# Kitchen tray rack transport robot

**Who and why**
- We supply machine builders, who will sell this robot as part of their ready-meal lines.
- It carries filled food containers from the kitchen to the weighing line, a trip now made with hand trolleys.

**Load and handling**
- Four tray levels, 20 kg each, 80 kg in all
- Each level takes a GN 1/1 container (530 × 325 mm, up to 150 mm deep), put in by hand from either side
- Tray surfaces between 600 and 1,700 mm high
- Screen and buttons between 800 and 1,300 mm high; emergency stops at front and rear

**Where it drives**
- Dry indoor floors, 5% ramps and 10 mm sills, fully loaded
- 2 m/s
- Turns round in a 1.4 m aisle
- At most 1,100 mm long, 830 mm wide and 1,950 mm high
- At most 190 kg empty

**Power and duty**
- 48 V, to suit the builders' chargers; at most 900 W continuous
- 10 hours on a charge, moving about half the time
- One person changes the battery without tools

**Safety and environment**
- Detects people and stops to ISO 3691-4, with PL d stop functions
- IP20; wiped down, never hosed

**Business**
- 300 a year
- Build cost at most €16,000, with modest tooling
- Service with ordinary hand tools

# The design

**What the trip asks**

1. **Sizing case.** I size at the limits: 190 + 80 = 270 kg, or 2,650 N. Gaining 0.5 m/s² up a 5% ramp takes 132 N for the slope, 135 N for acceleration and 40 N for rolling (1.5% assumed), 307 N in all.

**Turning in the aisle while keeping grip**

2. **Two drive wheels at mid-length.** Opposite speeds turn the robot on the spot. The console's corner swings at √(561² + 181²) = 589 mm, so it needs 1.18 m. A tricycle turning about an axle at the rear casters would swing that corner at 826 mm and need 1.65 m, so it loses.

3. **Bogies, not sprung drive wheels.** A spring set for the loaded 1,300 N would carry 70% of the empty robot and starve the casters. Each side instead has a bogie, with its drive wheel ahead of the pivot and a caster behind.
   - The pivot is 85 mm behind the wheel, and the trailing caster touches down at 277 mm. The wheel therefore takes 192/277 = 69% of the pivot's load.
   - With the weight near mid-length, the pivots carry 213/298 = 71% of it. The drive wheels get 49%, about 1,300 N, and the share stays the same loaded or empty.
   - Rubber buffers at the tails resist rocking back.

4. **A rocker for the front casters.** With two fixed front casters the chassis would stand on four points, and a twisted floor would unload one. A beam on a central pin makes it three. It swings 2° each way, 233 × sin 2° = 8 mm at each caster; a 10 mm sill under one caster needs 1.2°. Sprung casters would tilt the scanners, whose plane is set level within 0.2°.

**A drive that comes out as one unit**

5. **Motor.** A bought 400 W motor gives 1.27 N m × 15 × 0.9 = 17 N m at the wheel. The ramp asks 307/2 × 0.1 = 15.4 N m. At 2,865 rpm the 200 mm wheel runs at 2 m/s.

6. **Wheel bearings.** On the bare 16 mm gearbox shaft, three times the 650 N wheel load at 43 mm would give about 210 MPa, reversing every turn. A hollow spindle with two 6005 bearings carries the wheel instead, one bearing each side of the tread's middle. The shaft takes only torque. Six screws release gearmotor, spindle and wheel together.

**Stopping from 2 m/s**

7. **Scanners and brakes.** Two 275° scanners at opposite corners look through a slot round the waist. At 0.7 m/s², stopping takes 2.86 m plus 0.4 m of reaction. The console reaches 0.24 m ahead of the scanner, so the field must be 3.5 m plus the scanner's measuring tolerance; the scanner reaches 4 m. The spring brakes give 1 N m × 15 / 0.1 m = 150 N a wheel. Down the ramp they alone give (300 + 40 − 132)/270 = 0.77 m/s².

**The battery sets the chassis**

8. **Folded tunnel.** The 48 V, 34 Ah pack slides in from the rear between the bogie pivots, which is why these are stub axles. A hat-section tunnel in 4 mm steel is the spine, with bulkheads screwed across it. A welded tube frame would need a jig and machining afterwards; folded sheets are finished one by one and then screwed together, which serves the cost aim. The rear skirt pulls off by hand, two thumb screws free the gate, and a lever draws the plug.

**A light rack on a removable deck**

9. **Clamped aluminium tube.** The rack has 20 m of 28 × 1.7 mm tube: 7.6 kg in aluminium, 22 kg in steel. One tube with 200 N at the middle of 590 mm sees 34 MPa. Bought clamps replace welding and jigs, again for cost. Rails guard front and rear; both sides stay open for loading. There only the shelf screws' heads, 7.6 mm high, would check a container that slides in a turn, so each shelf has a lip along both open edges, and containers are lifted over it. The controller holds bends to 1 m/s² sideways. A container that slid the whole 233 mm between the lips without friction could then climb 1 × 233/9.81 = 24 mm, so they stand 25 mm high. Each is folded from 3 mm aluminium, glued down along its foot and clamped by the shelf screw. The shelves are 8 mm compact laminate.

10. **Deck.** Two folded beams carry the posts. With the cable couplers parted, eight beam screws behind side hatches and four pillar foot screws behind the end covers release deck, rack and console together.

**Moulded covers**

11. **Mouldings.** The 16 skirt and shell covers are PC-ABS V0 from seven tools. Thermoforming is cheaper to tool, but means 4,800 trimmed covers a year with bonded-on fixings. One tool makes both shell sides and another all four skirt corners. Straight panels sit on four ball studs in rubber grommets, about 40 N to push on.

**Leads**

12. Cable windows that carry leads have edge trim, and the round holes to the deck and console have grommets. Bogie leads have free loops for the swing. Console leads climb inside its posts and part at a coupler on the front shelf.

**Making, at 300 a year**
- Chassis, trays, brackets and deck: S235, laser cut and folded, with clinch nuts
- Top plate, lids and power guard: aluminium, laser cut
- Bogies and rocker: cut plate, tube and hollow section, the rocker's in S355, welded, then reamed so that the bores line up
- Rocker pin and stub axles: 42CrMo4, turned and ground
- Spindles: C45, turned, with ground seats
- Wheel hubs: 6061, turned and milled; TPU tyres moulded on
- Rack tubes: sawn and anodised
- Diffusers and shelves: routed from sheet
- Shelf lips: aluminium, laser cut and folded, glued to the shelves on the bench
- Console: steel tube and sheet, welded and painted, with an aluminium face
- Camera hoods and lamp lenses: printed
- Bought: gearmotors, casters, battery, scanners, controllers, clamps

**Assembly**
1. Tunnel, webs, carrier board, bulkheads
2. Rocker and its pin, front casters, bogies
3. Skirt frames, equipped trays and shelves, looms
4. Drives, built on the bench
5. Side and front skirts, diffusers, top plate, deck
6. Posts, then frames, shelves and rails from below upward; console
7. Scanners levelled; shell corners, deck hatches, shell panels
8. Battery, gate, rear hatch

**Check against the brief**
- Size: met; 965 × 747 × 1,773 mm over knobs and clamps.
- Aisle: met, 1.18 m.
- Empty mass: met on paper. My first estimate was 146 kg, but the pieces add up to about 169 kg; to be weighed.
- Payload: tube stress met, 34 of about 170 MPa at yield; the whole rack to be tested.
- Containers: met from both sides. The openings are 562 mm wide between the clamps, and clear height is 195 mm over the shelf lips. These stand 558 mm apart, so a 600 × 400 crate would perch on them.
- Heights: met; trays at 691 to 1,501 mm, console from 904 mm to 1,156 mm at its stop.
- Stops at front and rear: met, two in front and one behind. That one, at 366 mm, must move up: ISO 13850 advises 600 or more, which in front only the console's stop meets.
- Speed and ramp: met, 8.6 of 17 N m in a steady climb and 15.4 while speeding up.
- Sill: torque met, 650 N × 43.6 mm = 28 N m of 35 peak. It needs an estimated friction of 0.56, so grip is to be tested.
- Sill strength: to be tested. At three times the static load, the rocker beam's walls beside the sleeve hole would reach about 265 MPa, unless the welded sleeve shares the load. That is 13% more than S235 bears, so the beam is S355, which yields at 355 MPa and costs slightly more. Its welds tire as soon as in S235, so the test must run a working life of sill crossings.
- Voltage and power: met; the pack is 48 V, and a steady climb takes 172 N × 2 m/s at an assumed 76% efficiency, plus 96 W for electronics, 550 W in all.
- 10 hours: to be tested. Electronics take 960 of 1,632 Wh, which leaves 67 W on average for driving, brakes and contactor coils. Level rolling alone takes 40 × 2 / 0.76 / 2 = 53 W, before starts, ramps and ageing, so a larger pack or thriftier electronics must be worked out first.
- Battery change without tools: met.
- Service with hand tools: met, unless lifting off the deck needs a hoist; shell covers, deck hatches and rear skirt pull off by hand, and the rest takes keys, spanners, a screwdriver, circlip pliers and a jack.
- ISO 3691-4, PL d and IP20: to be tested, once PL d is calculated for each stop function.
- Wiping down: to be tested. Some cleaners crack PC and PC-ABS, so the buyer is to name those in use.
- Cost: not costed. Parts, labour and tooling, seven cover moulds among it, are to be priced before release. Clamped tube, folded sheet and shared tools serve it.

**Trade-offs, accepted or still open**
- The brakes alone need a friction of up to an estimated 0.49, so wet floors are excluded.
- About 95 N rearward on the top rail of the empty robot lifts the front casters until the tail buffers take over (estimate). A harder push can tip it over its rear casters onto someone. That I don't accept: safety against a rearward push is missed until the chassis has a fixed skid well behind them. Its reach, its gap over sills and ramps, and the push it withstands are to be worked out.
- A sideways push can lean the body 2° until the rocker meets its stop. The push that then tips it over is still to be worked out.
- At the foot of a ramp the tail buffers briefly take load off the drive wheels. This stays open: how far it lengthens a stop must be calculated, and the buffers softened if the field is outrun.
- The carrier board is reached only by lifting off the deck. Its weight with rack and console, and any hoist it needs, are to be settled.

**Open points**
- The model that follows still lacks the tail skid and the higher rear stop, which hold up its release.

design.py (build123d, millimetres) builds the pieces and their assembly, and ends with product, the parts list, where each made piece names the folder of its shop programs. Its other words: bodies: what moves as one, the first standing still; joins: how the copies of a body hold; joints: a tree, each at 0 in the pose drawn; after: joints that move first; holds_by: the pair that keeps a setting, or hand, or load; flexible: thin and springy; stops: copies that meet at the end of a range; couples: gears, screws, belts and cables; rolls: how it runs on the floor; cables: drawn only; order: each copy with the way it comes from, and how far; show: about six seconds of the product at work; along: threaded on before the wire is fixed; bends: pressed aside as the other moves; carries: the load of its use; yearly: how many are made in a year; spec: the ratings, loads, sizes and flows of such a product; drives: what moves each axis; tools: tool points with their payload; unit: two parts of one bought reducer or screw; tolerances: datums, sizes and fits that matter, by piece. Part 1 of 5:

FILE: design.py
"""Tray rack transport robot: a laser-guided base with a deck, a four-shelf tube rack and a console. The front is -y, the robot's left is +x."""

import math
from functools import cache

from build123d import *


CLEAR = {3: 3.4, 4: 4.5, 5: 5.5, 6: 6.6, 8: 9, 12: 13}  # clearance holes; a tapped hole is drawn at its major diameter
SUNK_HEAD = 2.24  # ISO 10642 heads, in diameters
CLINCH = {4: (5.4, 7.9, 2), 5: (6.4, 8.7, 2), 6: (8.7, 11, 4)}  # self-clinching nuts: hole, body and height
THIN, SHEET, THICK, PLATE = 2, 3, 4, 10  # steel stock; every bend has an inner radius of one thickness
RELIEF = 10  # a flange stops this far short of the outside of the next one

# Covers: each is a section (r, z) carried round a rectangle with its corners at (CORNER_X, CORNER_Y)
CORNER_X, CORNER_Y = 285, 313
CORNER_LEG, SEAM = 50, 1
SEAM_X, SEAM_Y = CORNER_X - CORNER_LEG, CORNER_Y - CORNER_LEG
WALL, BLEND, PULL_TILT = 3, 4.5, 2  # the mould opens 2 degrees above level, which drafts the flanges
LEDGE_Z, SHELL_Z = 154, 323
SKIRT = [(55, 38), (83, 125), (75, LEDGE_Z), (14, LEDGE_Z)]
SHELL = [(75, 206), (83, 232), (55, SHELL_Z), (22, SHELL_Z)]
SHELL_LEAN = math.atan2(SHELL[1][0] - SHELL[2][0], SHELL[2][1] - SHELL[1][1])
LIP_DROP, LIP_RAMP_SIDE, LIP_RAMP_END = 18, (30, 46), (17, 35)  # the corners' lower lips, and where they ramp up
SHELL_LIP = [*((r + LIP_DROP * math.tan(SHELL_LEAN), z - LIP_DROP) for r, z in SHELL[:2]), *SHELL[2:]]
SKIRT_SCREW_R, GUIDE_R, CORNER_SCREW = 20.5, 30, 33  # the skirt's corners are screwed on; the shell's slide under two shoulder screws
GUIDE_D, GUIDE_L, GUIDE_THREAD_L, GUIDE_SLOT = 5.5, 4, 6, 6  # DIN 923 M4
CORNER_CATCHES, CORNER_CATCH_Z = (-17, 17), (292,)  # and plug into two grommets of their signal brackets
SKIRT_PANEL, SHELL_PANEL = [*SKIRT[:3], (23, LEDGE_Z)], [*SHELL[:3], (49, SHELL_Z)]  # no flange of a straight panel is trapped, so none can cock
SIDE_CATCHES, END_CATCHES = (-170, 170), (-135, 135)  # each straight panel plugs into four rubber grommets with ball studs
SHELL_CATCH_Z, SKIRT_CATCH_Z, STUD_REACH = (297, 264), (90, 127), (20, 30)  # the rows of short and of long studs
STUD_THREAD, STUD_THREAD_L, STUD_NECK, STUD_BALL, CATCH_HOLE, CATCH_D, CATCH_L = 5, 9, 6, 7.2, 12, 14, 8
BOSS_D, BOSS_PILOT, BOSS_DEPTH, BOSS_DRAFT, EAR_W = 9, 4, 10.5, 1, 30
SIDE_TABS, END_TABS, SKIRT_TAB = (-100, 100), (-190, -60, 90), (50, 10)  # they stand on the skirt panels behind the diffusers
RIB_R, RIB_DRAFT = 52, [(45, 0.55), (85, 0.95)]  # reach, and half thickness at tip and root
SIDE_RIBS, END_RIBS = (-240, -145, 0, 145, 240), (-220, -115, 115, 220)
ARROW_Y, ARROW_Z, ARROW = -201, 279, (25, 24)
CAMERA_Z, CAMERA_WINDOW = 279, (92, 31)
LAMP_X, LAMP = -164, (40, 9)
LAMP_BACK, LAMP_EAR_X = 61, -188  # the back of the lamp's lens, and the end of the shelf's ear that carries its strip
LENS_Z, LENS, LENS_R, LENS_RIM, LENS_DRAFT = 260, (92, 20), 8, 1.2, 0.7
SIGNAL_R, SIGNAL_W, SIGNAL_STRIP_L = 25, 64, 54  # the bracket behind each lens, and its strip
FITTING_X, SONAR_Z, KNOB_Z, FITTING_D = 264, 261, 294, 18
WAIST_R, WAIST_TOP, WAIST_SCREW_Z, HATCH_TOP = 29, 248, 238, 203  # the rear diffuser passes under the shell's hem
WAIST_END_X, WAIST_END_Y = 183, 188  # the diffusers stop short of the scanners
WAIST_STOP, WAIST_PORT, WAIST_FITTING_Z, WAIST_HOLE = 0, 150, 181, 32
SCANNER_X, SCANNER_Y, SCANNER_Z, SCANNER_TOP = 300, -324, 157, 240
# Each scanner's plate is clamped between nuts on three studs at the corners of a right angle. Two of them set pitch and roll:
# a sixth of a turn is 0.13 degrees, and 2 mm is 1.9 degrees each way. The plane is set level within 0.2 degrees, or 14 mm at 4 m
JACK_X, JACK_Y, JACK_SPAN, JACK_EDGE, JACK_L = 222, -258, 60, 14, 40

# Running gear
WHEEL_D, WHEEL_W, HUB_D, TRACK = 200, 40, 186, 550
AXLE_Z = WHEEL_D / 2
CASTER_X, CASTER_Y, CASTER_D, CASTER_W, CASTER_H, TRAIL = 233, 245, 125, 32, 155, 32
# The chassis stands on three points: the pin of a rocker that carries both front casters, and the pivots of two bogies, each with a drive wheel ahead and a rear
# caster behind. The pivots lie low and near the drive wheels, which carry half the robot, empty or loaded. Braking throws the body onto the front casters
ROCKER_Z, ROCKER_SWING, ROCKER_HALF, ROCKER_TUBE, ROCKER_WALL, ROCKER_R = 186, 2, 210, (40, 30), 2.5, 4  # a hollow section, lying flat
ROCKER_PLATE, ROCKER_PLATE_T = (60, 66), 8  # the seat of each front caster
GUSSET_HEEL, GUSSET_KNEE, GUSSET_TOE, GUSSET_TOP, GUSSET_STEP = (112, 124), 180, 256, 191, 6  # the heel lands on the bulkhead's foot at the end of the swing
GUSSET_DIP = (222, 175)  # it leaves room for a socket on the caster's nut
ROCKER_PIN_D, ROCKER_PIN_OUT, ROCKER_HEAD, ROCKER_PCD = 16, 2, (42, 4), 30  # the pin stands out behind the bulkhead, and its flange is screwed to the lip
ROCKER_SLEEVE_D, ROCKER_BUSH, ROCKER_BUSH_FLANGE, ROCKER_END_PLAY = 24, (18, 16), 1, 1
PIVOT_Y, PIVOT_Z, BOGIE_SWING, AXLE_D, AXLE_PLAY = 85, 70, 5, 22, 0.05
PIVOT_PLATE, PIVOT_PLATE_Z, PIVOT_STUDS, PIVOT_STUD_L = (90, 106), 91, (68, 84), 25  # the bracket on the tunnel's wall
PIVOT_BOSS_X, PIVOT_BOSS_L, PIVOT_GRUB = 81.5, 50, 38
ARM_X, ARM_NOSE, ARM_STEP, ARM_TAIL = 232, -125, 172, 226  # outer face of the arm plate, its nose, the step for the caster plate and its tail
ARM_TOP, ARM_BELLY, ARM_HORN, ARM_EAR_R, CASTER_PLATE_W = 176, 28, (150, 190), 29, 68  # the horn meets the tray at the end of the swing
ARM_BORE, DRIVE_D, DRIVE_PCD, DRIVE_SPIGOT, DRIVE_PLAY, DRIVE_RECESS_D = 106, 140, 122, 5, 0.2, 92  # the gearmotor passes the bore, and hangs on a flange
SLEEVE_D, SLEEVE_X, BUSH_D, BUSH_L, BUSH_FLANGE, END_PLAY = 38, (133, 233), 25, 20, 1.5, 0.3
BUSH_PRESS, BEARING_PRESS = 0.05, 0.02  # a wrapped bush in H7; an outer ring that turns with its aluminium hub, in N6, which lip and spigot also trap
CLIP_X, CLIP_T, GROOVE_W = SLEEVE_X[1] + BUSH_FLANGE + END_PLAY + THIN, 1.2, 1.3  # DIN 471 circlips
AXLE_GROOVE_D, SPINDLE_GROOVE_D = 21, 23.9
AXLE_X, AXLE_CLIP, AXLE_END = (PIVOT_BOSS_X + CLIP_X) / 2, (CLIP_X - PIVOT_BOSS_X) / 2, 81  # the stub axle's middle, and its grooves and ends from there
# The nose buffer meets the tray at the end of the swing. The tail buffers stand 1 mm under the trays, and spring the body against rocking back: 50 N m a degree
BUFFER_SEATS, BUFFER_X, BUFFER_D, BUFFER_H, BUFFER_STUD = [(-84, 165), (180, 180)], 194, 40, 40, 10
WEIGHTS, WEIGHT_T, WEIGHT_BOLTS = 5, 8, [(-92, -20), (-92, 20)]
MOTOR_D, PILOT_D, PILOT_PLAY, GEARBOX_PCD, SHAFT_D, RATIO = 90, 50, 0.02, 70, 16, 15
GEARBOX_L, MOTOR_L, BRAKE_L, ENCODER_L, SHAFT_L = 50, 60, 22, 16, 88
BEARING_BORE, BEARING_D, BEARING_W, BEARING_GAP, HUB_LIP, HUB_LIP_D = 25, 47, 12, 8, 3, 42  # 6005, sealed, with C3 clearance for its tight seat
SPINDLE_FLANGE, SPINDLE_PILOT, SPINDLE_SHOULDER_D, SPINDLE_BORE, SPINDLE_L = 8, 5, 31, 17, 52
SPINDLE_SEAT = TRACK / 2 - WHEEL_W / 2 + HUB_LIP - ARM_X - PLATE
BEARING_SPAN = 2 * BEARING_W + BEARING_GAP
HUB_RECESS, HUB_RECESS_DEPTH, HUB_WINDOW_D = (38, 84), 28, 32
RIM_GROOVE_W, RIM_GROOVE_DEPTH, FLUTES, FLUTE_D, FLUTE_DEPTH = 8, 2.5, 12, 20, 2  # the tyre keys into them
RING_D, RING_T, RING_PCD, RING_HUB_D, RING_HUB_L, RING_RECESS_D = 72, 6, 60, 30, 24, 40
RING_SPIGOT = WHEEL_W - HUB_LIP - BEARING_SPAN - 0.1  # it stops short of the bearing, so that the flange seats
KEY_W, KEY_L, KEY_FLOOR, KEYWAY_TOP = 5, 22, 5, 10.3  # DIN 6885

# Chassis
TUNNEL_X, TUNNEL_Y, TUNNEL_Z, FLANGE_X = 76, 324, 28, 116
FLANGE_Z = CASTER_H - THICK
WEB_X, WEB_SCREW_X, WEB_SCREW_Y = 80, 101, (-185, -60, 60, 185)
BULKHEAD_X, BULKHEAD_Y, BULKHEAD_TOP_Y, BULKHEAD_FOOT_Y, BULKHEAD_ARCH_Z = 275, 218, 172, 278, 214
BULKHEAD_FACE, BULKHEAD_ARCH_X = BULKHEAD_Y + THICK, FLANGE_X + 4
FORK_TOP, FORK_TOP_X, FORK_END_Z = 207, 30, 176  # the front bulkhead's foot turns up into a lip; wall and lip are the rocker's fork
FORK_W, ROCKER_Y = BULKHEAD_FOOT_Y - BULKHEAD_FACE, -(BULKHEAD_FOOT_Y + BULKHEAD_FACE) / 2
TOP_T, TOP_R = 6, 48
TOP_Z = SHELL_Z - WALL
ROOF_Z = TOP_Z - TOP_T
TRAY_X, TRAY_Z, END_Z, TRAY_LIP_Z, TRAY_SCREW_X, TRAY_SCREW_Z = 124, 221, 213, 258, (160, 235), 248
TRAY_TOP, END_TOP, EAR_TOP = TRAY_Z + SHEET, END_Z + SHEET, ROOF_Z - 3
CLEAT_X, CLEAT_W, CLEAT_Y, CLEAT_SCREW, CLEAT_PLAY = sum(TRAY_SCREW_X) / 2, 126, 192, (51, 200), 2  # a slotted cleat takes up each tray's length
GUARD_Y, GUARD_LAP, GUARD_SCREW_Z, GUARD_VENT, GUARD_GRID = 152, 16, (262, 298), (44, 4), (12, 0, 21, 1)
RAIL_X, RAIL_Y = CORNER_X + WAIST_R - WALL, CORNER_Y + WAIST_R - WALL  # the faces that carry the diffusers
FRAME_R, FRAME_Z, FRAME_SCREW_X, HANGER_X, HANGER_Y = 36, LEDGE_Z - WALL, 98, 290, 140
FRAME_GAP_Y, FRAME_LIP = WHEEL_D / 2 + 12, 24  # each wheel draws off between two frames
CABLE_Z, EDGING = 279, 1.5
SPACER_D, SPACER_THREAD_DEPTH, TAB_W = 10, 12, 44
TUNNEL_WINDOW_Y, TUNNEL_WINDOW, CONTACT_WINDOW = -215, (110, 60, 15), (26, 80, 10)  # cable ways: places, then width, height and corner
WEB_WINDOW_Z, WEB_WINDOW_Y, WEB_WINDOW = 272, (-130, 0, 130), (112, 52, 10)
BULKHEAD_WINDOW_X, BULKHEAD_WINDOW = (-190, 0, 190), (124, 34, 10)
SHELF_WINDOW_X, SHELF_WINDOW, SPEAKER_D = (-115, 60), (44, 70, 10), 48
VENT, VENT_GRID = (90, 6), (24, 130, 4, 2)
HATCH_X, HATCH, LID_LAP = 205, (140, 300), 13
LOOM_Y, LOOM_D, GROMMET_LIP = -280, 24, 2
BOARD_TRAY_Z, BOARD_TRAY_Y, BOARD, BOARD_T = 218, 125, (120, 220), 1.6
BOARD_HOLES = [(x, y) for x in (38, -38) for y in (-102, 0, 102)]
BOARD_Z = BOARD_TRAY_Z + 10
PLUG_X, PLUG_PITCH, PLUG_ROW = 52, 16, 12  # two rows of sockets along the carrier board; each pin-out has a plug of its own
CONTACT_SCREW_Y = (-20, 20)
CHARGE_Y, CHARGE_BLOCK, CONTACT, CONTACT_X = -270, (130, 68, 5), (26, 64, 3), 27
TERMINAL_Y, TERMINAL_Z, TERMINAL_W, LUG_T, LUG_L, SPRING_WASHER_T = 40, 34, 16, 1, 22, 1.2  # the tab that stands up from each contact
CAMERA, CAMERA_Y = (90, 27, 33), -333

# Battery, gate and lever
BATTERY_X, BATTERY_FRONT, BATTERY_TOP = 71, -96, SHELL[0][1] - 4  # the pack draws out under the shell's hem
STOP_PAD, PAD_SQUEEZE, PACK_STOP = (20, 3), 0.5, (100, 40, 50)  # the gate holds the pack against two rubber pads
SOCKET_Z, SOCKET, SOCKET_DEPTH, SOCKET_FLOOR, POLE_X = 135, (52, 30), 18, 11, 10
GATE_X, GATE_TOP, GATE_EAR_X, GATE_EAR_Z = 66, 188, 89, 166
LEVER_Y, LEVER_Z, LEVER_X, LEVER_BACK, LEVER_SWING, LEVER_HEEL = 240, 46, 62.5, 262, 18, (8, 7.5)  # the heel lands on the tunnel's floor
LOCK_Y, LOCK_Z, LOCK_THREAD, LOCK_STROKE = 242, 82, 10, 5
LOCK_HOLE, PIVOT_HOLE = 5.6, 6.2

# Deck
DECK_R, DECK_Z, DECK_TOP, DECK_LINE_Z, DECK_SEAM_Y, DECK_SEAM_X, DECK_GAP = 54, 325, 408, 378, 262, 283, 0.5
DECK_X, DECK_Y = CORNER_X + DECK_R, CORNER_Y + DECK_R
DECK_CATCHES, DECK_CATCH_Z = (-150, 150), (340, 366)  # the deck's side strips are hatches, and plug into grommets like the panels
DECK_TAB_X = DECK_X - THIN - STUD_REACH[0] - (CATCH_L - SHEET) / 2
BEAM_X, BEAM_FOOT_Y, BEAM_WEB_Y, BEAM_SCREW_X, BEAM_SCREW_Y, PILLAR_X, PILLAR_Y = 270, 175, 225, (225, 255), 195, 195, 318
BEAM_WINDOW_X, BEAM_WINDOW, BEAM_LEG_Y = (-60, 60), (90, 46, 15), DECK_Y - THIN - SHEET
BEAM_TOP = DECK_TOP - THIN
BRIDGE_Y, BRIDGE, BRIDGE_BASE, PIN_X, PIN_THREAD_DEPTH = 300, (196, 40, 33), (208, 44), -25, 15
PIN_STEPS = [(16, BRIDGE[2]), (18, 30), (12, 16)]  # diameter and length, from the bridge's base up
REAR_STOP_Z, REAR_LOOM_Y, STUD_HOLE = 366, 290, 8.5  # the cover floats 1 mm on its studs until its front skirt is screwed home
SOCKET_D, SOCKET_BORE, SOCKET_H, SOCKET_BOLTS, SOCKET_SCREW_Z = 38, 28.2, 73, [(8, -48), (-48, 8)], (17, 53)
SOCKET_FLAT, SOCKET_FLAT_DEPTH = (18, 10), 0.8
POST_Z = DECK_TOP + SHEET

# Rack: 28 mm tube-and-joint system
POST_X, POST_Y, TUBE_D, TUBE_WALL = 295, 300, 28, 1.7
FIRST_FRAME, SHELF_PITCH, SHELVES, GUARD_RISE, LOW_RAIL_Z, TOP_RAIL_Z = 660, 270, 4, 58, 518, 1754
FRAMES = [FIRST_FRAME + k * SHELF_PITCH for k in range(SHELVES)]
TEE_D, TEE_H, TEE_ARM_D, TEE_ARM, TEE_SCREW, TEE_STOP, TEE_PEEP = 38, 36, 35, 62, 33, 42, 52
CORNER_ARM_D, CORNER_ARM, CORNER_SCREW_AT, CORNER_STOP, JOINT_SEAT = 33, 95, 68, 75, 12
SHELF, SHELF_R, SHELF_RISE, SADDLE_Y, PEG_D, PEG_L = (616, 556, 8), 15, 23, 215, 8, 5
LIP_X, LIP_L, LIP_H = (-16, 12), 520, 25  # a shelf lip's inner and outer edge from the shelf screw, its length and its height
END_SADDLE_X, END_SADDLE_REACH = 210, 36  # the saddles on the end tubes reach in under the shelf
WASHER_D, WASHER_T = 18, 1.6

# Console
STAND_X, STAND_W, STAND_DEPTH, STAND_WALL, STAND_R, STAND_BACK, STAND_TOP = 151.5, 55, 35, 2, 2.5, -426, 1098
STAND_Y = STAND_BACK - STAND_DEPTH / 2
FOOT_Y, FOOT_Z, FOOT_SLOPE = -DECK_Y - THICK, 328, 45
FOOT_RISE = STAND_W / math.cos(math.radians(FOOT_SLOPE))
KNEE_Z = FOOT_Z + FOOT_RISE / 2 + FOOT_Y - STAND_Y  # the middle of the mitre between foot and post
KNEE_MITRE = math.degrees(math.atan2(FOOT_RISE - STAND_DEPTH, STAND_DEPTH))
FOOT_BOLTS = [(-51.5, 368), (39.5, 387), (39.5, 343)]  # outward from the post's middle, and height
FACE_Y, FACE_Z, FACE_LEAN, FACE_H, FACE_R = -528.5, 1041.5, 20, 188, 25
FACE_W = 2 * (STAND_X + STAND_W / 2 + THIN)
FACE = Plane((0, FACE_Y, FACE_Z), (1, 0, 0), (0, -math.cos(math.radians(FACE_LEAN)), math.sin(math.radians(FACE_LEAN))))
BAND_TOP, BAND_BOTTOM = (FACE.from_local_coords((0, way * FACE_H / 2, -2 * SHEET)) for way in (1, -1))
BAND_LOW = BAND_BOTTOM.Z - (STAND_BACK - BAND_BOTTOM.Y) * math.tan(math.radians(FACE_LEAN))
SCREEN, SCREEN_STUDS, FACE_SCREWS = (216, 140), (241, 116), (306, 168)
BUTTON_X, BUTTON_PITCH, BUTTON_HOLE = 150, 42, 22.3  # IEC 60947-5-1 hole for 22 mm devices
FACE_NOTCH, FACE_NOTCH_Y = (24, 14), (FACE_H / 2, -SCREEN[1] / 2)
STRAP_T, STRAP_END = 1, 14
STOP_X, STOP_Y, BLOCK_DEPTH = -22, -452, 38
STAND_SCREW_Z, BACK_SCREW_Z, STAND_LOOM_Z = (945, 1080), (965, 1060), 1000
RIVET_NUT_D, RIVET_NUT_L = 6, 8

# Bought electronics: size, lug screws on each side, and sockets on top as columns, rows and pitch
LUG, SOCKET_RISE = 11, 6
UNITS = {
    "Motor controller": ((140, 130, 26), 2, (4, 2, 32, 72)),
    "Contactor": ((60, 46, 42), 1, (3, 1, 20, 0)),
    "Fuse block": ((126, 22, 26), 2, (6, 1, 20, 0)),
    "Charge relay": ((62, 56, 34), 1, (3, 2, 20, 32)),
    "Converter": ((110, 64, 30), 2, (2, 1, 72, 0)),
    "Computer": ((140, 110, 46), 2, (3, 2, 44, 72)),
    "Safety controller": ((130, 96, 42), 2, (6, 3, 20, 32)),
    "Router": ((58, 84, 24), 1, (2, 3, 28, 28)),
    "Speaker": ((66, 60, 34), 1, (1, 1, 0, 0)),
    "Deck coupler": ((84, 28, 16), 1, (4, 2, 20, 13)),
}

WAYS = {"+x": (1, 0, 0), "-x": (-1, 0, 0), "+y": (0, 1, 0), "-y": (0, -1, 0), "+z": (0, 0, 1), "-z": (0, 0, -1)}
BASE = (Align.CENTER, Align.CENTER, Align.MIN)
HERE, HALF_TURN = Location(), Rot(0, 0, 180)
SIDES = (1, -1)  # left, right


def seat(x, y, z, way="+z"):
    """A place whose own z points that way; on a level axis its own y points up."""
    axis = Vector(WAYS[way])
    return Plane((x, y, z), Vector(1, 0, 0) if axis.Z else Vector(0, 0, 1).cross(axis), axis).location


def twice(*places):
    """These places, and the same half a turn round the robot."""
    return [*places, *(HALF_TURN * place for place in places)]


def within(outer, inner):
    return [a * b for a in outer for b in inner]


def lifted(places, by):
    return [place * Pos(0, 0, by) for place in places]


def grid(size, z=0, way="+z"):
    return [seat(i * size[0] / 2, j * size[1] / 2, z, way) for i in SIDES for j in SIDES]


def board_holes(z):
    return [Pos(x, y, z) for x, y in BOARD_HOLES]


def circle_of(count, diameter, z, start=0):
    return [Rot(0, 0, start + 360 * k / count) * Pos(diameter / 2, 0, z) for k in range(count)]


def shell_r(z):
    return SHELL[1][0] - (z - SHELL[1][1]) * math.tan(SHELL_LEAN)


def on_shell(along, z, turn=0, tilt=PULL_TILT):
    """A place on the shell's sloping face, looking out along the mould's pull or at another tilt."""
    return Rot(0, 0, turn) * Pos(shell_r(z), along, z) * Rot(0, -tilt, 0) * seat(0, 0, 0, "+x")


def fitting(z, hand=1):
    """A place square to the end face of a shell corner."""
    return on_shell(hand * (CORNER_X - FITTING_X), z, 90 * hand, math.degrees(SHELL_LEAN))


def catches(face_r, heights, spots):
    """Where a panel's studs enter their grommets, looking out along the mould's pull: the row of short studs, then the long."""
    return [[Pos(face_r, along, z) * Rot(0, -PULL_TILT, 0) * seat(0, 0, 0, "+x") for along in spots] for z in heights]


def corner_screws(r, z, hand=1):
    return [Pos(r, -hand * CORNER_SCREW, z), Pos(-CORNER_SCREW, hand * r, z)]


def catch_holes(r, heights):
    """The grommets' holes in the outer face of a sheet: those of the left, right, front and rear panel."""
    return [panel * seat(r, along, z, "+x") for panels, spots in ((SIDE_AT, SIDE_CATCHES), (END_AT, END_CATCHES)) for panel in panels for z in heights for along in spots]


def round_corners(r, z):
    return [*within(PLAIN_CORNER_AT, corner_screws(r, z)), *within(SCANNER_CORNER_AT, corner_screws(r, z, -1))]


def unit_screws(name):
    (length, width, _), count, _ = UNITS[name]
    return [Pos(x, way * (width + LUG) / 2, SHEET) for way in SIDES for x in ([0] if count == 1 else [12 - length / 2, length / 2 - 12])]


def unit_sockets(name):
    (_, _, height), _, (columns, rows, dx, dy) = UNITS[name]
    return [Pos((i - (columns - 1) / 2) * dx, (j - (rows - 1) / 2) * dy, height + SOCKET_RISE) for j in range(rows) for i in range(columns)]


# Places that several pieces share; of each pair the left or front one comes first
SIDE_AT, END_AT = twice(Pos(CORNER_X, 0, 0)), twice(Pos(0, -CORNER_Y, 0) * Rot(0, 0, -90))
PLAIN_CORNER_AT, SCANNER_CORNER_AT = twice(HALF_TURN * Pos(CORNER_X, CORNER_Y, 0)), twice(Pos(CORNER_X, -CORNER_Y, 0))
LENS_AT = [*PLAIN_CORNER_AT, *within(SCANNER_CORNER_AT, [Rot(0, 0, -90)])]
SONAR_AT = [*within(PLAIN_CORNER_AT, [fitting(SONAR_Z)]), *within(SCANNER_CORNER_AT, [fitting(SONAR_Z, -1)])]
KNOB_AT = within(PLAIN_CORNER_AT, [fitting(KNOB_Z)])


def axial(x, y=0, z=AXLE_Z):
    """A place on each side of the robot at axle height, looking outward."""
    return [seat(x, y, z, "+x"), seat(-x, y, z, "-x")]


def on_pivot(x, inward=False):
    return [place * Rot(0, 180 * inward, 0) for place in axial(x, PIVOT_Y, PIVOT_Z)]


GEARMOTOR_AT, SPINDLE_AT, WHEEL_AT = axial(ARM_X), axial(ARM_X + PLATE), axial(TRACK / 2 - WHEEL_W / 2)
BEARING_AT = within(WHEEL_AT, [Pos(0, 0, HUB_LIP), Pos(0, 0, HUB_LIP + BEARING_W + BEARING_GAP)])
CASTER_AT = [Pos(side * CASTER_X, end * CASTER_Y, CASTER_H) for end in (-1, 1) for side in SIDES]
CASTER_AXLE = seat(0, TRAIL, CASTER_D / 2 - CASTER_H, "+x")
BUFFER_AT = [Pos(side * BUFFER_X, y, z) * Rot(0, 0, 90 - 90 * side) for side in SIDES for y, z in BUFFER_SEATS]
PIVOT_STUD_HOLES = lifted([Pos(0, PIVOT_PLATE_Z - PIVOT_Z, 0) * place for place in grid(PIVOT_STUDS)], PLATE)
PIVOT_NUT_AT = within(on_pivot(TUNNEL_X), PIVOT_STUD_HOLES)
PIVOT_GRUB_HOLE = seat(0, -SLEEVE_D / 2, PIVOT_GRUB, "-y")
ROCKER_SLEEVE_L = FORK_W - ROCKER_END_PLAY - 2 * ROCKER_BUSH_FLANGE
ROCKER_BUSH_AT = [seat(0, ROCKER_Y + end * ROCKER_SLEEVE_L / 2, ROCKER_Z, way) for end, way in zip(SIDES, ("+y", "-y"))]
ROCKER_PIN_L = FORK_W + 2 * THICK + ROCKER_PIN_OUT
ROCKER_PIN_AT, ROCKER_PIN_HOLES = seat(0, -BULKHEAD_FOOT_Y - THICK, ROCKER_Z, "-y"), circle_of(2, ROCKER_PCD, ROCKER_HEAD[1])
JACKS = [Pos(JACK_X, JACK_Y - JACK_SPAN, 0), Pos(JACK_X, JACK_Y, 0), Pos(JACK_X + JACK_SPAN, JACK_Y, 0)]
HANGER_AT = twice(Pos(HANGER_X, HANGER_Y, FRAME_Z), Pos(HANGER_X, -HANGER_Y, FRAME_Z))
PILLAR_AT = twice(Pos(PILLAR_X, PILLAR_Y, TOP_Z), Pos(-PILLAR_X, PILLAR_Y, TOP_Z))
SHELL_CATCH_AT, SKIRT_CATCH_AT = catch_holes(WAIST_R - WALL, SHELL_CATCH_Z), catch_holes(FRAME_R, SKIRT_CATCH_Z)
SHELL_CATCHES, SKIRT_CATCHES = (WAIST_R - WALL + (CATCH_L - SHEET) / 2, SHELL_CATCH_Z), (FRAME_R + (CATCH_L - THICK) / 2, SKIRT_CATCH_Z)
STUDS_AT = [[panel * place * Pos(0, 0, reach) for cover in (SHELL_CATCHES, SKIRT_CATCHES) for panels, spots in ((SIDE_AT, SIDE_CATCHES), (END_AT, END_CATCHES))
             for panel in panels for place in catches(*cover, spots)[row]] for row, reach in enumerate(STUD_REACH)]
SIGNAL_AT = within(LENS_AT, [Rot(0, 0, 45)])
CORNER_CATCH_HOLES = [seat(SIGNAL_R, along, z, "+x") for z in CORNER_CATCH_Z for along in CORNER_CATCHES]
CORNER_STUDS = lifted(catches(SIGNAL_R + (CATCH_L - SHEET) / 2, CORNER_CATCH_Z, CORNER_CATCHES)[0], STUD_REACH[0])
GUIDE_AT = round_corners(GUIDE_R, TOP_Z)
DECK_TAB_AT = twice(*(seat(DECK_TAB_X, along, 0, "+x") for along in DECK_CATCHES))
DECK_CATCH_HOLES = [Pos(0, z, 0) for z in DECK_CATCH_Z]
CLEAT_AT = [Pos(side * CLEAT_X, 0, 0) * HALF_TURN for side in SIDES]
LID_AT = [Pos(x, 0, TOP_Z) for x in (HATCH_X, 0, -HATCH_X)]
CONTACT_AT = [Pos(side * CONTACT_X, CHARGE_Y, TUNNEL_Z - CHARGE_BLOCK[2] - CONTACT[2]) for side in SIDES]
TERMINAL = seat(0, TERMINAL_Y, TERMINAL_Z, "+y")
TERMINAL_AT = within(CONTACT_AT, [TERMINAL])
PACK_STOP_Y, TUNNEL_FLOOR = BATTERY_FRONT - STOP_PAD[1] + PAD_SQUEEZE, TUNNEL_Z + THICK
UNIT_AT = {
    "Motor controller": [Pos(207, 113, TRAY_TOP)],
    "Contactor": [Pos(170, -58, TRAY_TOP), Pos(-170, -10, TRAY_TOP) * HALF_TURN],  # sockets: motor, controller, coil
    "Fuse block": [Pos(236, 10, TRAY_TOP)],
    "Charge relay": [Pos(254, -58, TRAY_TOP)],
    "Converter": [Pos(207, -150, TRAY_TOP)],
    "Computer": [Pos(-207, 120, TRAY_TOP)],
    "Safety controller": [Pos(-207, -134, TRAY_TOP)],
    "Router": [Pos(-258, -10, TRAY_TOP)],
    "Speaker": [Pos(130, -280, END_TOP)],
    "Deck coupler": twice(Pos(-28, -262, END_TOP)),
}
ANTENNA_AT = twice(Pos(-205, -262, END_TOP))
SCANNER_AT = twice(Pos(SCANNER_X, SCANNER_Y, SCANNER_Z))
CAMERA_AT = twice(seat(0, CAMERA_Y, CAMERA_Z, "-y"))
WAIST_STOP_AT, WAIST_PORT_AT = (seat(x, -RAIL_Y, WAIST_FITTING_Z, "-y") for x in (WAIST_STOP, WAIST_PORT))
BOARD_PLUGS = [(side * PLUG_X, (k - (PLUG_ROW - 1) / 2) * PLUG_PITCH) for side in SIDES for k in range(PLUG_ROW)]
BOARD_SOCKETS = [  # J1 to J24: the left row from front to rear, then the right row
    "front left signal", "front left sonar", "front strip", "converter", "charge relay", "programmer", "left strip", "motor controller", "rear strip", "rear lamp", "rear left sonar", "rear left signal",
    "front right signal", "front right sonar", "front lamp", "console", "safety controller", "power switch", "battery", "router", "computer", "right strip", "rear right sonar", "rear right signal",
]
POSTS = [(POST_X, POST_Y, 0), (-POST_X, POST_Y, 90), (-POST_X, -POST_Y, 180), (POST_X, -POST_Y, 270)]  # each with the turn that points a corner piece outward
SOCKET_FLANGE_AT = [Pos(x, y, DECK_TOP) * Rot(0, 0, turn) for x, y, turn in POSTS]
SOCKET_SLEEVE_AT = [Pos(x, y, POST_Z) * Rot(0, 0, 180 * (x > 0)) for x, y, _ in POSTS]
SOCKET_BOLT_AT = within(SOCKET_FLANGE_AT, [Pos(x, y, 0) for x, y in SOCKET_BOLTS])
RAILS = [(POST_Y, LOW_RAIL_Z), *((end * POST_Y, z + GUARD_RISE) for z in FRAMES for end in SIDES)]
TEE_AT = [Pos(side * POST_X, y, z) * Rot(0, 0, 90 + 90 * side) for y, z in RAILS for side in SIDES]
ELBOW_AT = [Pos(side * POST_X, end * POST_Y, TOP_RAIL_Z) * Rot(0, 0, -90 * end) for side in SIDES for end in SIDES]
CORNER_JOINT_AT = [Pos(x, y, z) * Rot(0, 0, turn + 180) for z in FRAMES for x, y, turn in POSTS]
SHELF_TEE_AT = [Pos(side * POST_X, 0, z) * Rot(0, 0, 90 + 90 * side) * Rot(-90, 0, 0) for z in FRAMES for side in SIDES]
SADDLES = [(side * POST_X, end * SADDLE_Y) for side in SIDES for end in SIDES]
END_SADDLE_AT = [Pos(side * END_SADDLE_X, end * POST_Y, 0) * Rot(0, 0, -90 * end) for side in SIDES for end in SIDES]
BUTTON_AT = [FACE.location * Pos(side * BUTTON_X, row * BUTTON_PITCH, 0) for side in (-1, 1) for row in (1, 0, -1)]
TOP_LOOM_AT = [*(Pos(side * STAND_X, LOOM_Y, TOP_Z) for side in SIDES), Pos(0, REAR_LOOM_Y, TOP_Z)]
STOP_AT, REAR_STOP_AT = Pos(STOP_X, STOP_Y, BAND_TOP.Z), seat(0, DECK_Y, REAR_STOP_Z, "+y")
FACE_SCREW_AT = [*grid(FACE_SCREWS), *(Pos(side * (FACE_W / 2 - 5.5), 0, 0) for side in SIDES)]
SCREEN_STUD_AT = [Pos(side * SCREEN_STUDS[0] / 2, row * SCREEN_STUDS[1] / 2, 0) for side in SIDES for row in (1, 0, -1)]
FOOT_BOLT_AT = [seat(side * (STAND_X + x), FOOT_Y, z, "-y") for side in SIDES for x, z in FOOT_BOLTS]

# Cable ways: the opening, the sheet's thickness, and places in the middle of the sheet
CABLE_WAYS = {
    "Web trim": (WEB_WINDOW, SHEET, twice(*(seat(WEB_X + SHEET / 2, y, WEB_WINDOW_Z, "+x") for y in WEB_WINDOW_Y))),
    "Bulkhead trim": (BULKHEAD_WINDOW, THICK, twice(*(seat(x, BULKHEAD_Y + THICK / 2, CABLE_Z, "+y") for x in BULKHEAD_WINDOW_X))),
    "Shelf trim": (SHELF_WINDOW, SHEET, twice(*(Pos(x, LOOM_Y, END_Z + SHEET / 2) for x in SHELF_WINDOW_X))),
}
LINED = {"Shelf trim": slice(0, 3)}  # of these ways only some carry cables and have edge trim

# Screws of bought units, in the unit's own frame
GEARBOX_SCREWS = circle_of(4, GEARBOX_PCD, 0, 45)
DRIVE_SCREWS = circle_of(6, DRIVE_PCD, PLATE, 30)  # a key reaches them through the hub's windows
SCANNER_SCREWS = [Pos(x, y, SCANNER_TOP - SCANNER_Z) for x in (-16, 16) for y in (2, 26)]
CAMERA_SCREWS = [seat(side * 22.5, 0, 0, "-z") for side in SIDES]
PLUG_SCREWS = [seat(side * 18, LEVER_BACK - SHEET, SOCKET_Z, "+y") for side in SIDES]
ANTENNA_SCREWS = [Pos(side * 15, 0, SHEET) for side in SIDES]
TEE_CLAMP = seat(TEE_SCREW, JOINT_SEAT, 0, "+y")
CORNER_CLAMPS = [seat(CORNER_SCREW_AT, -JOINT_SEAT, 0, "-y"), seat(-JOINT_SEAT, CORNER_SCREW_AT, 0, "-x")]


def turned_over(places, by):
    """The far side of what is that thick under each place."""
    return [place * Pos(0, 0, -by) * Rot(180, 0, 0) for place in places]


FRAME_SCREWS = [Pos(side * FRAME_SCREW_X, y, CASTER_H) for side in SIDES for y in (294, 314)]
GATE_SCREWS = [seat(side * (GATE_EAR_X - 10), BULKHEAD_FACE + SHEET, (GATE_EAR_Z + GATE_TOP) / 2, "+y") for side in SIDES]  # knurled, turned by hand
END_DIFFUSER_SCREWS, WAIST_CORNER_SCREWS = ([seat(x, -RAIL_Y - WALL, WAIST_SCREW_Z, "-y") for x in spots] for spots in ((-210, -40, 40, 165), (-275, -248)))
CAP, BUTTON, SUNK, GRUB, HEX = "ISO4762", "ISO7380", "ISO10642", "ISO4026", "ISO4017"
SCREWS = {  # standard, diameter, length, and where each head bears; all but those of covers and lids get medium threadlocker
    "Web screw": (CAP, 6, 12, twice(*(Pos(WEB_SCREW_X, y, CASTER_H + SHEET) for y in WEB_SCREW_Y))),
    "Bulkhead screw": (CAP, 6, 12, twice(*(seat(side * 105, BULKHEAD_FACE, z, "+y") for side in SIDES for z in (180, 288)))),
    "Bulkhead foot screw": (CAP, 6, 14, twice(*(Pos(side * FRAME_SCREW_X, y, CASTER_H + THICK) for side in SIDES for y in (242, 264)))),
    "Skirt frame screw": (CAP, 4, 8, FRAME_SCREWS),
    "Stop bracket screw": (CAP, 4, 12, lifted(within([HALF_TURN], FRAME_SCREWS), SHEET)),
    "Tray screw": (CAP, 5, 14, twice(*(seat(x, -BULKHEAD_FACE - SHEET, TRAY_SCREW_Z, "-y") for x in (*(-x for x in TRAY_SCREW_X), *TRAY_SCREW_X)))),
    "Cleat screw": (CAP, 5, 10, [seat(side * x, -CLEAT_SCREW[1], TRAY_Z - SHEET, "-z") for side in SIDES for x in (CLEAT_X - CLEAT_SCREW[0], CLEAT_X)]),  # the driver passes the caster
    "Guard screw": (BUTTON, 4, 6, [seat(RAIL_X + THIN, end * (GUARD_Y - GUARD_LAP / 2), z, "+x") for end in SIDES for z in GUARD_SCREW_Z]),
    "Hanger screw": (CAP, 4, 10, lifted(HANGER_AT, TRAY_TOP - FRAME_Z)),
    "Hanger foot screw": (CAP, 4, 10, turned_over(HANGER_AT, THICK)),
    "Board tray screw": (BUTTON, 4, 8, twice(*(seat(WEB_X + SHEET, y, 234, "+x") for y in (-90, 90)))),
    "Board screw": (BUTTON, 3, 6, board_holes(BOARD_Z + BOARD_T)),
    "Unit screw": (CAP, 3, 6, [*(p for name in UNITS for p in within(UNIT_AT[name], unit_screws(name))), *within(ANTENNA_AT, ANTENNA_SCREWS)]),
    "Bracket screw": (CAP, 5, 8, twice(*(Pos(x, -305, END_TOP + SHEET) for x in (-25, 25)))),
    "Scanner screw": (BUTTON, 5, 10, lifted(within(SCANNER_AT, SCANNER_SCREWS), SHEET)),
    "Camera screw": (CAP, 4, 8, lifted(within(CAMERA_AT, CAMERA_SCREWS), SHEET)),
    "Charge block screw": (SUNK, 4, 10, [seat(side * 54, CHARGE_Y, TUNNEL_Z - CHARGE_BLOCK[2], "-z") for side in SIDES]),
    "Contact screw": (SUNK, 4, 16, within(CONTACT_AT, [seat(0, y, 0, "-z") for y in CONTACT_SCREW_Y])),
    "Terminal screw": (CAP, 5, 12, turned_over(TERMINAL_AT, CONTACT[2])),
    "Pack stop screw": (CAP, 5, 8, [Pos(side * 30, PACK_STOP_Y - 24, TUNNEL_FLOOR + SHEET) for side in SIDES]),
    "Signal screw": (BUTTON, 4, 8, within(SIGNAL_AT, [seat(SIGNAL_R - 18, side * 18, ROOF_Z - SHEET, "-z") for side in SIDES])),
    "Axle screw": (GRUB, 6, 8, within(on_pivot(PIVOT_BOSS_X), [seat(0, (AXLE_PLAY - AXLE_D) / 2 - 8, PIVOT_GRUB, "-y")])),
    "Rocker screw": (CAP, 4, 8, within([ROCKER_PIN_AT], ROCKER_PIN_HOLES)),
    "Drive screw": (CAP, 6, 18, within(GEARMOTOR_AT, DRIVE_SCREWS)),
    "Gearbox screw": (SUNK, 6, 30, lifted(within(SPINDLE_AT, GEARBOX_SCREWS), SPINDLE_FLANGE)),
    "Wheel screw": (CAP, 5, 16, within(WHEEL_AT, circle_of(6, RING_PCD, WHEEL_W + RING_T))),
    "Weight screw": (CAP, 8, 50, [seat(side * (ARM_X - PLATE - WEIGHTS * WEIGHT_T), y, AXLE_Z + z, "-x" if side > 0 else "+x") for side in SIDES for y, z in WEIGHT_BOLTS]),
    "Plug screw": (CAP, 4, 12, lifted(PLUG_SCREWS, SHEET)),
    "Skirt screw": (BUTTON, 4, 8, round_corners(SKIRT_SCREW_R, LEDGE_Z)),
    "Diffuser screw": (BUTTON, 3, 6, [*twice(*(seat(RAIL_X + WALL, y, WAIST_SCREW_Z, "+x") for y in (-160, 20, 195)), *WAIST_CORNER_SCREWS), *END_DIFFUSER_SCREWS]),
    "Top plate screw": (SUNK, 6, 14, grid((2 * WEB_SCREW_X, 200), TOP_Z)),
    "Lid screw": (BUTTON, 4, 8, within(LID_AT, grid((HATCH[0] + LID_LAP, 240), THIN))),
    "Beam screw": (HEX, 6, 20, twice(*(Pos(side * x, BEAM_SCREW_Y, TOP_Z + SHEET) for side in SIDES for x in BEAM_SCREW_X))),  # a spanner reaches them through the deck's hatches
    "Pillar screw": (SUNK, 4, 12, lifted(PILLAR_AT, BEAM_TOP - TOP_Z)),
    "Pillar foot screw": (HEX, 4, 12, turned_over(PILLAR_AT, TOP_T)),  # and these behind the end panels
    "Bridge screw": (BUTTON, 3, 5, [seat(side * (BRIDGE[0] / 2 - 19), BRIDGE_Y, BEAM_TOP, "-z") for side in SIDES]),
    "Pin screw": (BUTTON, 6, 16, [seat(PIN_X, BRIDGE_Y, BEAM_TOP, "-z")]),
    "Socket screw": (GRUB, 5, 5, within(SOCKET_SLEEVE_AT, [seat(TUBE_D / 2 + 5, 0, z, "+x") for z in SOCKET_SCREW_Z])),
    "Tee screw": (CAP, 5, 30, within(TEE_AT, [TEE_CLAMP])),
    "Elbow screw": (CAP, 5, 25, within(ELBOW_AT, [TEE_CLAMP])),
    "Frame screw": (CAP, 5, 25, [*within(CORNER_JOINT_AT, CORNER_CLAMPS), *within(SHELF_TEE_AT, [TEE_CLAMP])]),
    "Shelf screw": (CAP, 6, 20, [Pos(side * POST_X, 0, z + SHELF_RISE + SHELF[2] + SHEET + WASHER_T) for z in FRAMES for side in SIDES]),
    "Foot screw": (BUTTON, 6, 14, FOOT_BOLT_AT),

    "Console screw": (BUTTON, 4, 10, [seat(side * (FACE_W / 2 + STRAP_T), STAND_Y, z, "+x" if side > 0 else "-x") for side in SIDES for z in STAND_SCREW_Z]),
    "Back screw": (BUTTON, 4, 10, [seat(side * STAND_X, STAND_BACK + THIN, z, "+y") for side in SIDES for z in BACK_SCREW_Z]),
    "Face screw": (SUNK, 3, 8, within([FACE.location], FACE_SCREW_AT)),
}
CLINCHED = {  # screws that end in a self-clinching nut, and the thickness that they clamp
    "Web": SHEET + THICK, "Bulkhead": THICK + SHEET, "Bulkhead foot": 2 * THICK, "Tray": 2 * SHEET + THICK, "Cleat": 2 * SHEET, "Board tray": SHEET + THIN,
    "Bracket": 2 * SHEET, "Top plate": TOP_T + SHEET, "Beam": SHEET + TOP_T + THICK, "Foot": THICK + THIN + SHEET,
}


def heads(name):
    return SCREWS[name][3]


# Features that many pieces use


def drill(places, d, depth=20):
    """Holes from each place down its own z."""
    with Locations(*places):
        Cylinder(d / 2, depth, align=(Align.CENTER, Align.CENTER, Align.MAX), mode=Mode.SUBTRACT)


def clear_for(name, depth=20, frame=HERE):
    drill(within([frame.inverse()], heads(name)), CLEAR[SCREWS[name][1]], depth)


def tap_for(name, frame=HERE):
    _, d, length, places = SCREWS[name]
    drill(within([frame.inverse()], places), d, length + 2)


def clinch_for(use, frame=HERE):
    """Holes for the self-clinching nuts of these screws."""
    _, d, _, places = SCREWS[f"{use} screw"]
    drill(within([frame.inverse()], places), CLINCH[d][0], CLINCHED[use] + 1)


def cable_ways(name, frame=HERE):
    size, _, places = CABLE_WAYS[name]
    window(within([frame.inverse()], places), *size)


def countersink(places, d, depth):
    """Seats for ISO 10642 heads."""
    with Locations(*places):
        CounterSinkHole(CLEAR[d] / 2, SUNK_HEAD * d / 2, depth, 90)


def rod(d, start, end, mode=Mode.ADD):
    with Locations((0, 0, start)):
        Cylinder(d / 2, end - start, align=BASE, mode=mode)


def block(x, y, z, mode=Mode.ADD):
    """A box between two values on each axis."""
    with Locations((sum(x) / 2, sum(y) / 2, sum(z) / 2)):
        Box(*(abs(b - a) for a, b in (x, y, z)), mode=mode)


def window(places, width, height, radius, depth=5):
    """Rounded openings that reach depth to both sides of each place."""
    with BuildPart() as punch:
        with BuildSketch():
            RectangleRounded(width, height, radius)
        extrude(amount=depth, both=True)
    with Locations(*places):
        add(punch.part, mode=Mode.SUBTRACT)


def beside(path, distance):
    """The path moved to its left, with mitred corners."""
    ways = [(Vector(b) - Vector(a)).normalized() for a, b in zip(path, path[1:])]
    lefts = [Vector(-way.Y, way.X) for way in ways]
    moved = [Vector(p) + (a + b) * (distance / (1 + a.dot(b))) for p, a, b in zip(path, [lefts[0], *lefts], [*lefts, lefts[-1]])]
    return [(p.X, p.Y) for p in moved]


def bent(axis, path, t, start, end, radius=None):
    """Sheet of thickness t on the left of a path, with bends at its corners, from start to end along an axis."""
    radius, far = radius or t, beside(path, t)
    plane = {"x": Plane.YZ.offset(start), "y": Plane.XZ.offset(-end), "z": Plane.XY.offset(start)}[axis]
    with BuildPart() as strip:
        with BuildSketch(plane) as section:
            Polygon(*path, *far[::-1], align=None)
            for k in range(1, len(path) - 1):
                turns_left = (Vector(path[k]) - Vector(path[k - 1])).cross(Vector(path[k + 1]) - Vector(path[k])).Z > 0
                for corner, outside in ((path[k], turns_left), (far[k], not turns_left)):
                    fillet(section.vertices().sort_by_distance((*corner, 0))[0], radius + t * outside)
        extrude(amount=end - start, dir=plane.z_dir)
    return strip.part


def blended(section, plane):
    """A sketch from corners (r, z); one that has a third number is rounded to that radius."""
    with BuildSketch() as sketch:
        Polygon(*(corner[:2] for corner in section), align=None)
        for r, z, radius in (corner for corner in section if len(corner) == 3):
            fillet(sketch.vertices().sort_by_distance((r, z, 0))[0], radius)
    return plane * sketch.sketch


def turned(outline):
    """A solid of revolution about z from its outline (r, z)."""
    with BuildPart() as solid:
        with BuildSketch(Plane.XZ):
            Polygon(*outline, align=None)
        revolve(axis=Axis.Z)
    return solid.part


def ring_outline(bore, d, length, edge=0.3):
    a, b = bore / 2, d / 2
    return [(a + edge, 0), (b - edge, 0), (b, edge), (b, length - edge), (b - edge, length), (a + edge, length), (a, length - edge), (a, edge)]


def hexagon(across, start, end, mode=Mode.ADD):
    with BuildPart() as prism:
        with BuildSketch(Plane.XY.offset(start)):
            RegularPolygon(across / 2, 6, major_radius=False)
        extrude(amount=end - start)
    add(prism.part, mode=mode)


# Covers: +x is outward


def face_of(path, radius=BLEND):
    return [path[0], *((r, z, radius) for r, z in path[1:-1]), path[-1]]


def wall_of(path):
    """The section of a cover behind this face; its hem lies along the pull."""
    (r, z), above = path[:2]
    hem = WALL * math.dist((r, z), above) / (above[1] - z)
    drop = hem * math.tan(math.radians(PULL_TILT))
    return [*face_of(path), *face_of(beside(path, WALL), BLEND - WALL)[:0:-1], (r - hem - drop * (above[0] - r) / (above[1] - z), z - drop)]


def run_of(section, half):
    """A section carried along a straight side."""
    with BuildPart() as run:
        extrude(blended(section, Plane.XZ), amount=half, both=True)
    return run.part


def corner_of(section, lip=None, more=0):
    """A section carried round a corner from seam to seam; with a lip it ramps to that section on both legs."""
    legs = ((Plane.XZ, 1, LIP_RAMP_SIDE), (Plane.YZ, -1, LIP_RAMP_END))
    with BuildPart() as corner:
        revolve(blended(lip or section, Plane.XZ).faces(), Axis.Z, 90)
        for plane, way, (low, high) in legs:
            if lip:
                extrude(blended(lip, plane), amount=low, dir=plane.z_dir * way)
                loft([blended(outline, plane.offset(way * at)) for outline, at in ((lip, low), (section, high))], ruled=True)
            start = high if lip else 0
            extrude(blended(section, plane.offset(way * start)), amount=CORNER_LEG - SEAM / 2 + more - start, dir=plane.z_dir * way)
    return corner.part


def screw_slots(places, width):
    """Slots open to the inside, along a corner's pull."""
    with BuildPart() as slot:
        with BuildSketch() as plan:
            Polygon((width / 2, -width / 2), (width / 2, width / 2), (-30, width / 2 + 0.6), (-30, -width / 2 - 0.6), align=None)
            fillet(plan.vertices().group_by(Axis.X)[-1], width / 2 - 0.25)
        extrude(amount=WALL + 1, both=True)
    with Locations(*(place * Rot(0, 0, 45) for place in places)):
        add(slot.part, mode=Mode.SUBTRACT)


def stud_bosses(seats, room):
    """A boss from each stud's seat to the wall, with its pilot hole; room is all that lies behind the middle of the wall."""
    with BuildPart() as bosses:
        for place in seats:
            with BuildSketch(Plane(place)):
                Circle(BOSS_D / 2)
            extrude(amount=2 * BOSS_DEPTH, taper=-BOSS_DRAFT)
        add(room, mode=Mode.INTERSECT)
    add(bosses.part)
    with Locations(*seats):
        Cone(BOSS_PILOT / 2, BOSS_PILOT / 2 - 0.1, BOSS_DEPTH, align=BASE, mode=Mode.SUBTRACT)


def straight_cover(path, seam, ribs, rows):
    with BuildPart() as rib:
        with BuildSketch(Plane.XZ):
            Polygon(*beside(path, WALL / 2)[:3], (RIB_R, path[-1][1] - WALL / 2), beside(path, WALL)[0], align=None)
        extrude(amount=1, both=True)
        with BuildSketch():
            Polygon(*((r, -half) for r, half in RIB_DRAFT), *RIB_DRAFT[::-1], align=None)
        extrude(amount=SHELL_Z, mode=Mode.INTERSECT)
    seats = [place * Pos(0, 0, reach) for row, reach in zip(rows, STUD_REACH) for place in row]
    in_wall = beside(path, WALL / 2)[:3]
    with BuildPart() as cover:
        add(run_of(wall_of(path), seam - SEAM / 2))
        with Locations(*((0, along, 0) for along in ribs)):
            add(rib.part)
        stud_bosses(seats, run_of([*in_wall, (0, in_wall[-1][1]), (0, in_wall[0][1])], seam))
    return cover.part


def skirt_panel(seam, ribs, spots, tabs):
    """The screwed diffusers lock these panels on by their tabs; the rear one carries its diffuser, and is the battery's hatch."""
    with BuildPart() as panel:
        add(straight_cover(SKIRT_PANEL, seam, ribs, catches(*SKIRT_CATCHES, spots)))
        with BuildSketch(Plane.YZ.offset(SKIRT_PANEL[-1][0])):
            with Locations(*((along, LEDGE_Z + (SKIRT_TAB[1] - 2) / 2) for along in tabs)):
                Rectangle(SKIRT_TAB[0], SKIRT_TAB[1] + 2)
        extrude(amount=WALL, taper=PULL_TILT)
    return panel.part


def make_skirt_side():
    return skirt_panel(SEAM_Y, SIDE_RIBS, SIDE_CATCHES, SIDE_TABS)


def make_skirt_end():
    return skirt_panel(SEAM_X, END_RIBS, END_CATCHES, END_TABS)


def make_skirt_corner():
    with BuildPart() as corner:
        add(corner_of(wall_of(SKIRT)))
        screw_slots(corner_screws(SKIRT_SCREW_R, LEDGE_Z), CLEAR[4])
    return corner.part


@cache
def shell_side_moulding():
    """One tool makes the left and the right panel."""
    return straight_cover(SHELL_PANEL, SEAM_Y, SIDE_RIBS, catches(*SHELL_CATCHES, SIDE_CATCHES))


def arrow_plane(front):
    return Plane(on_shell(-front * ARROW_Y, ARROW_Z, tilt=math.degrees(SHELL_LEAN)))


def shell_side(front):
    """front: the way along the panel that its arrow points."""
    with BuildPart() as side:
        add(shell_side_moulding())
        with BuildSketch(arrow_plane(front)) as arrow:
            Polygon((0, -ARROW[1] / 2 - 1), (front * (ARROW[0] + 2), 0), (0, ARROW[1] / 2 + 1), align=None)
            fillet(arrow.vertices(), 1.1)  # the cutter's radius
        extrude(amount=WALL + 1, both=True, mode=Mode.SUBTRACT)
    return side.part


def make_shell_left():
    return shell_side(-1)


def make_shell_right():
    return shell_side(1)


def make_shell_end():
    with BuildPart() as end:
        add(straight_cover(SHELL_PANEL, SEAM_X, END_RIBS, catches(*SHELL_CATCHES, END_CATCHES)))
        window([on_shell(0, CAMERA_Z)], *CAMERA_WINDOW, 4, 12)
        window([on_shell(LAMP_X, CAMERA_Z)], *LAMP, 1.5, 12)
    return end.part


def lens_prism(more):
    with BuildPart() as prism:
        with BuildSketch(Plane(on_shell(0, LENS_Z, 45)).offset(-32)):
            RectangleRounded(LENS[0] + 2 * more, LENS[1] + 2 * more, LENS_R + more)
        extrude(amount=44, taper=LENS_DRAFT)
    return prism.part


@cache
def shell_corner_moulding(hand):
    with BuildPart() as corner:
        add(corner_of(wall_of(SHELL), wall_of(SHELL_LIP)))
        add(lens_prism(0), mode=Mode.SUBTRACT)
        screw_slots(corner_screws(GUIDE_R, SHELL_Z), GUIDE_SLOT)
        stud_bosses(within([Rot(0, 0, 45)], CORNER_STUDS), cone_layer(WALL / 2, 30, (LENS_Z, SHELL_Z)))
        if hand < 0:
            mirror(about=Plane.XZ, mode=Mode.REPLACE)
    return corner.part


CORNER_FITTINGS, SCANNER_CORNER_FITTINGS, FITTING_HOLE = [fitting(SONAR_Z), fitting(KNOB_Z)], [fitting(SONAR_Z, -1)], FITTING_D + 0.5


def make_shell_corner():
    with BuildPart() as corner:
        add(shell_corner_moulding(1))
        drill(lifted(CORNER_FITTINGS, 1), FITTING_HOLE, 6)
    return corner.part


def make_shell_scanner_corner():
    with BuildPart() as corner:
        add(shell_corner_moulding(-1))
        drill(lifted(SCANNER_CORNER_FITTINGS, 1), FITTING_HOLE, 6)
    return corner.part


def cone_layer(start, end, heights=(LENS_Z - 25, LENS_Z + 25)):
    """A layer of the shell's corner, measured inward from its face."""
    face = [(shell_r(z), z) for z in heights]
    with BuildPart() as layer:
        with BuildSketch(Plane.XZ):
            Polygon(*beside(face, start), *beside(face, end)[::-1], align=None)
        revolve(axis=Axis.Z, revolution_arc=90)
    return layer.part


def make_corner_lens():
    with BuildPart() as rim:
        add(cone_layer(WALL, WALL + LENS_RIM))
        add(lens_prism(2.5), mode=Mode.INTERSECT)
    with BuildPart() as lens:
        add(cone_layer(0, WALL))
        add(lens_prism(-0.15), mode=Mode.INTERSECT)
        add(rim.part)
    return lens.part
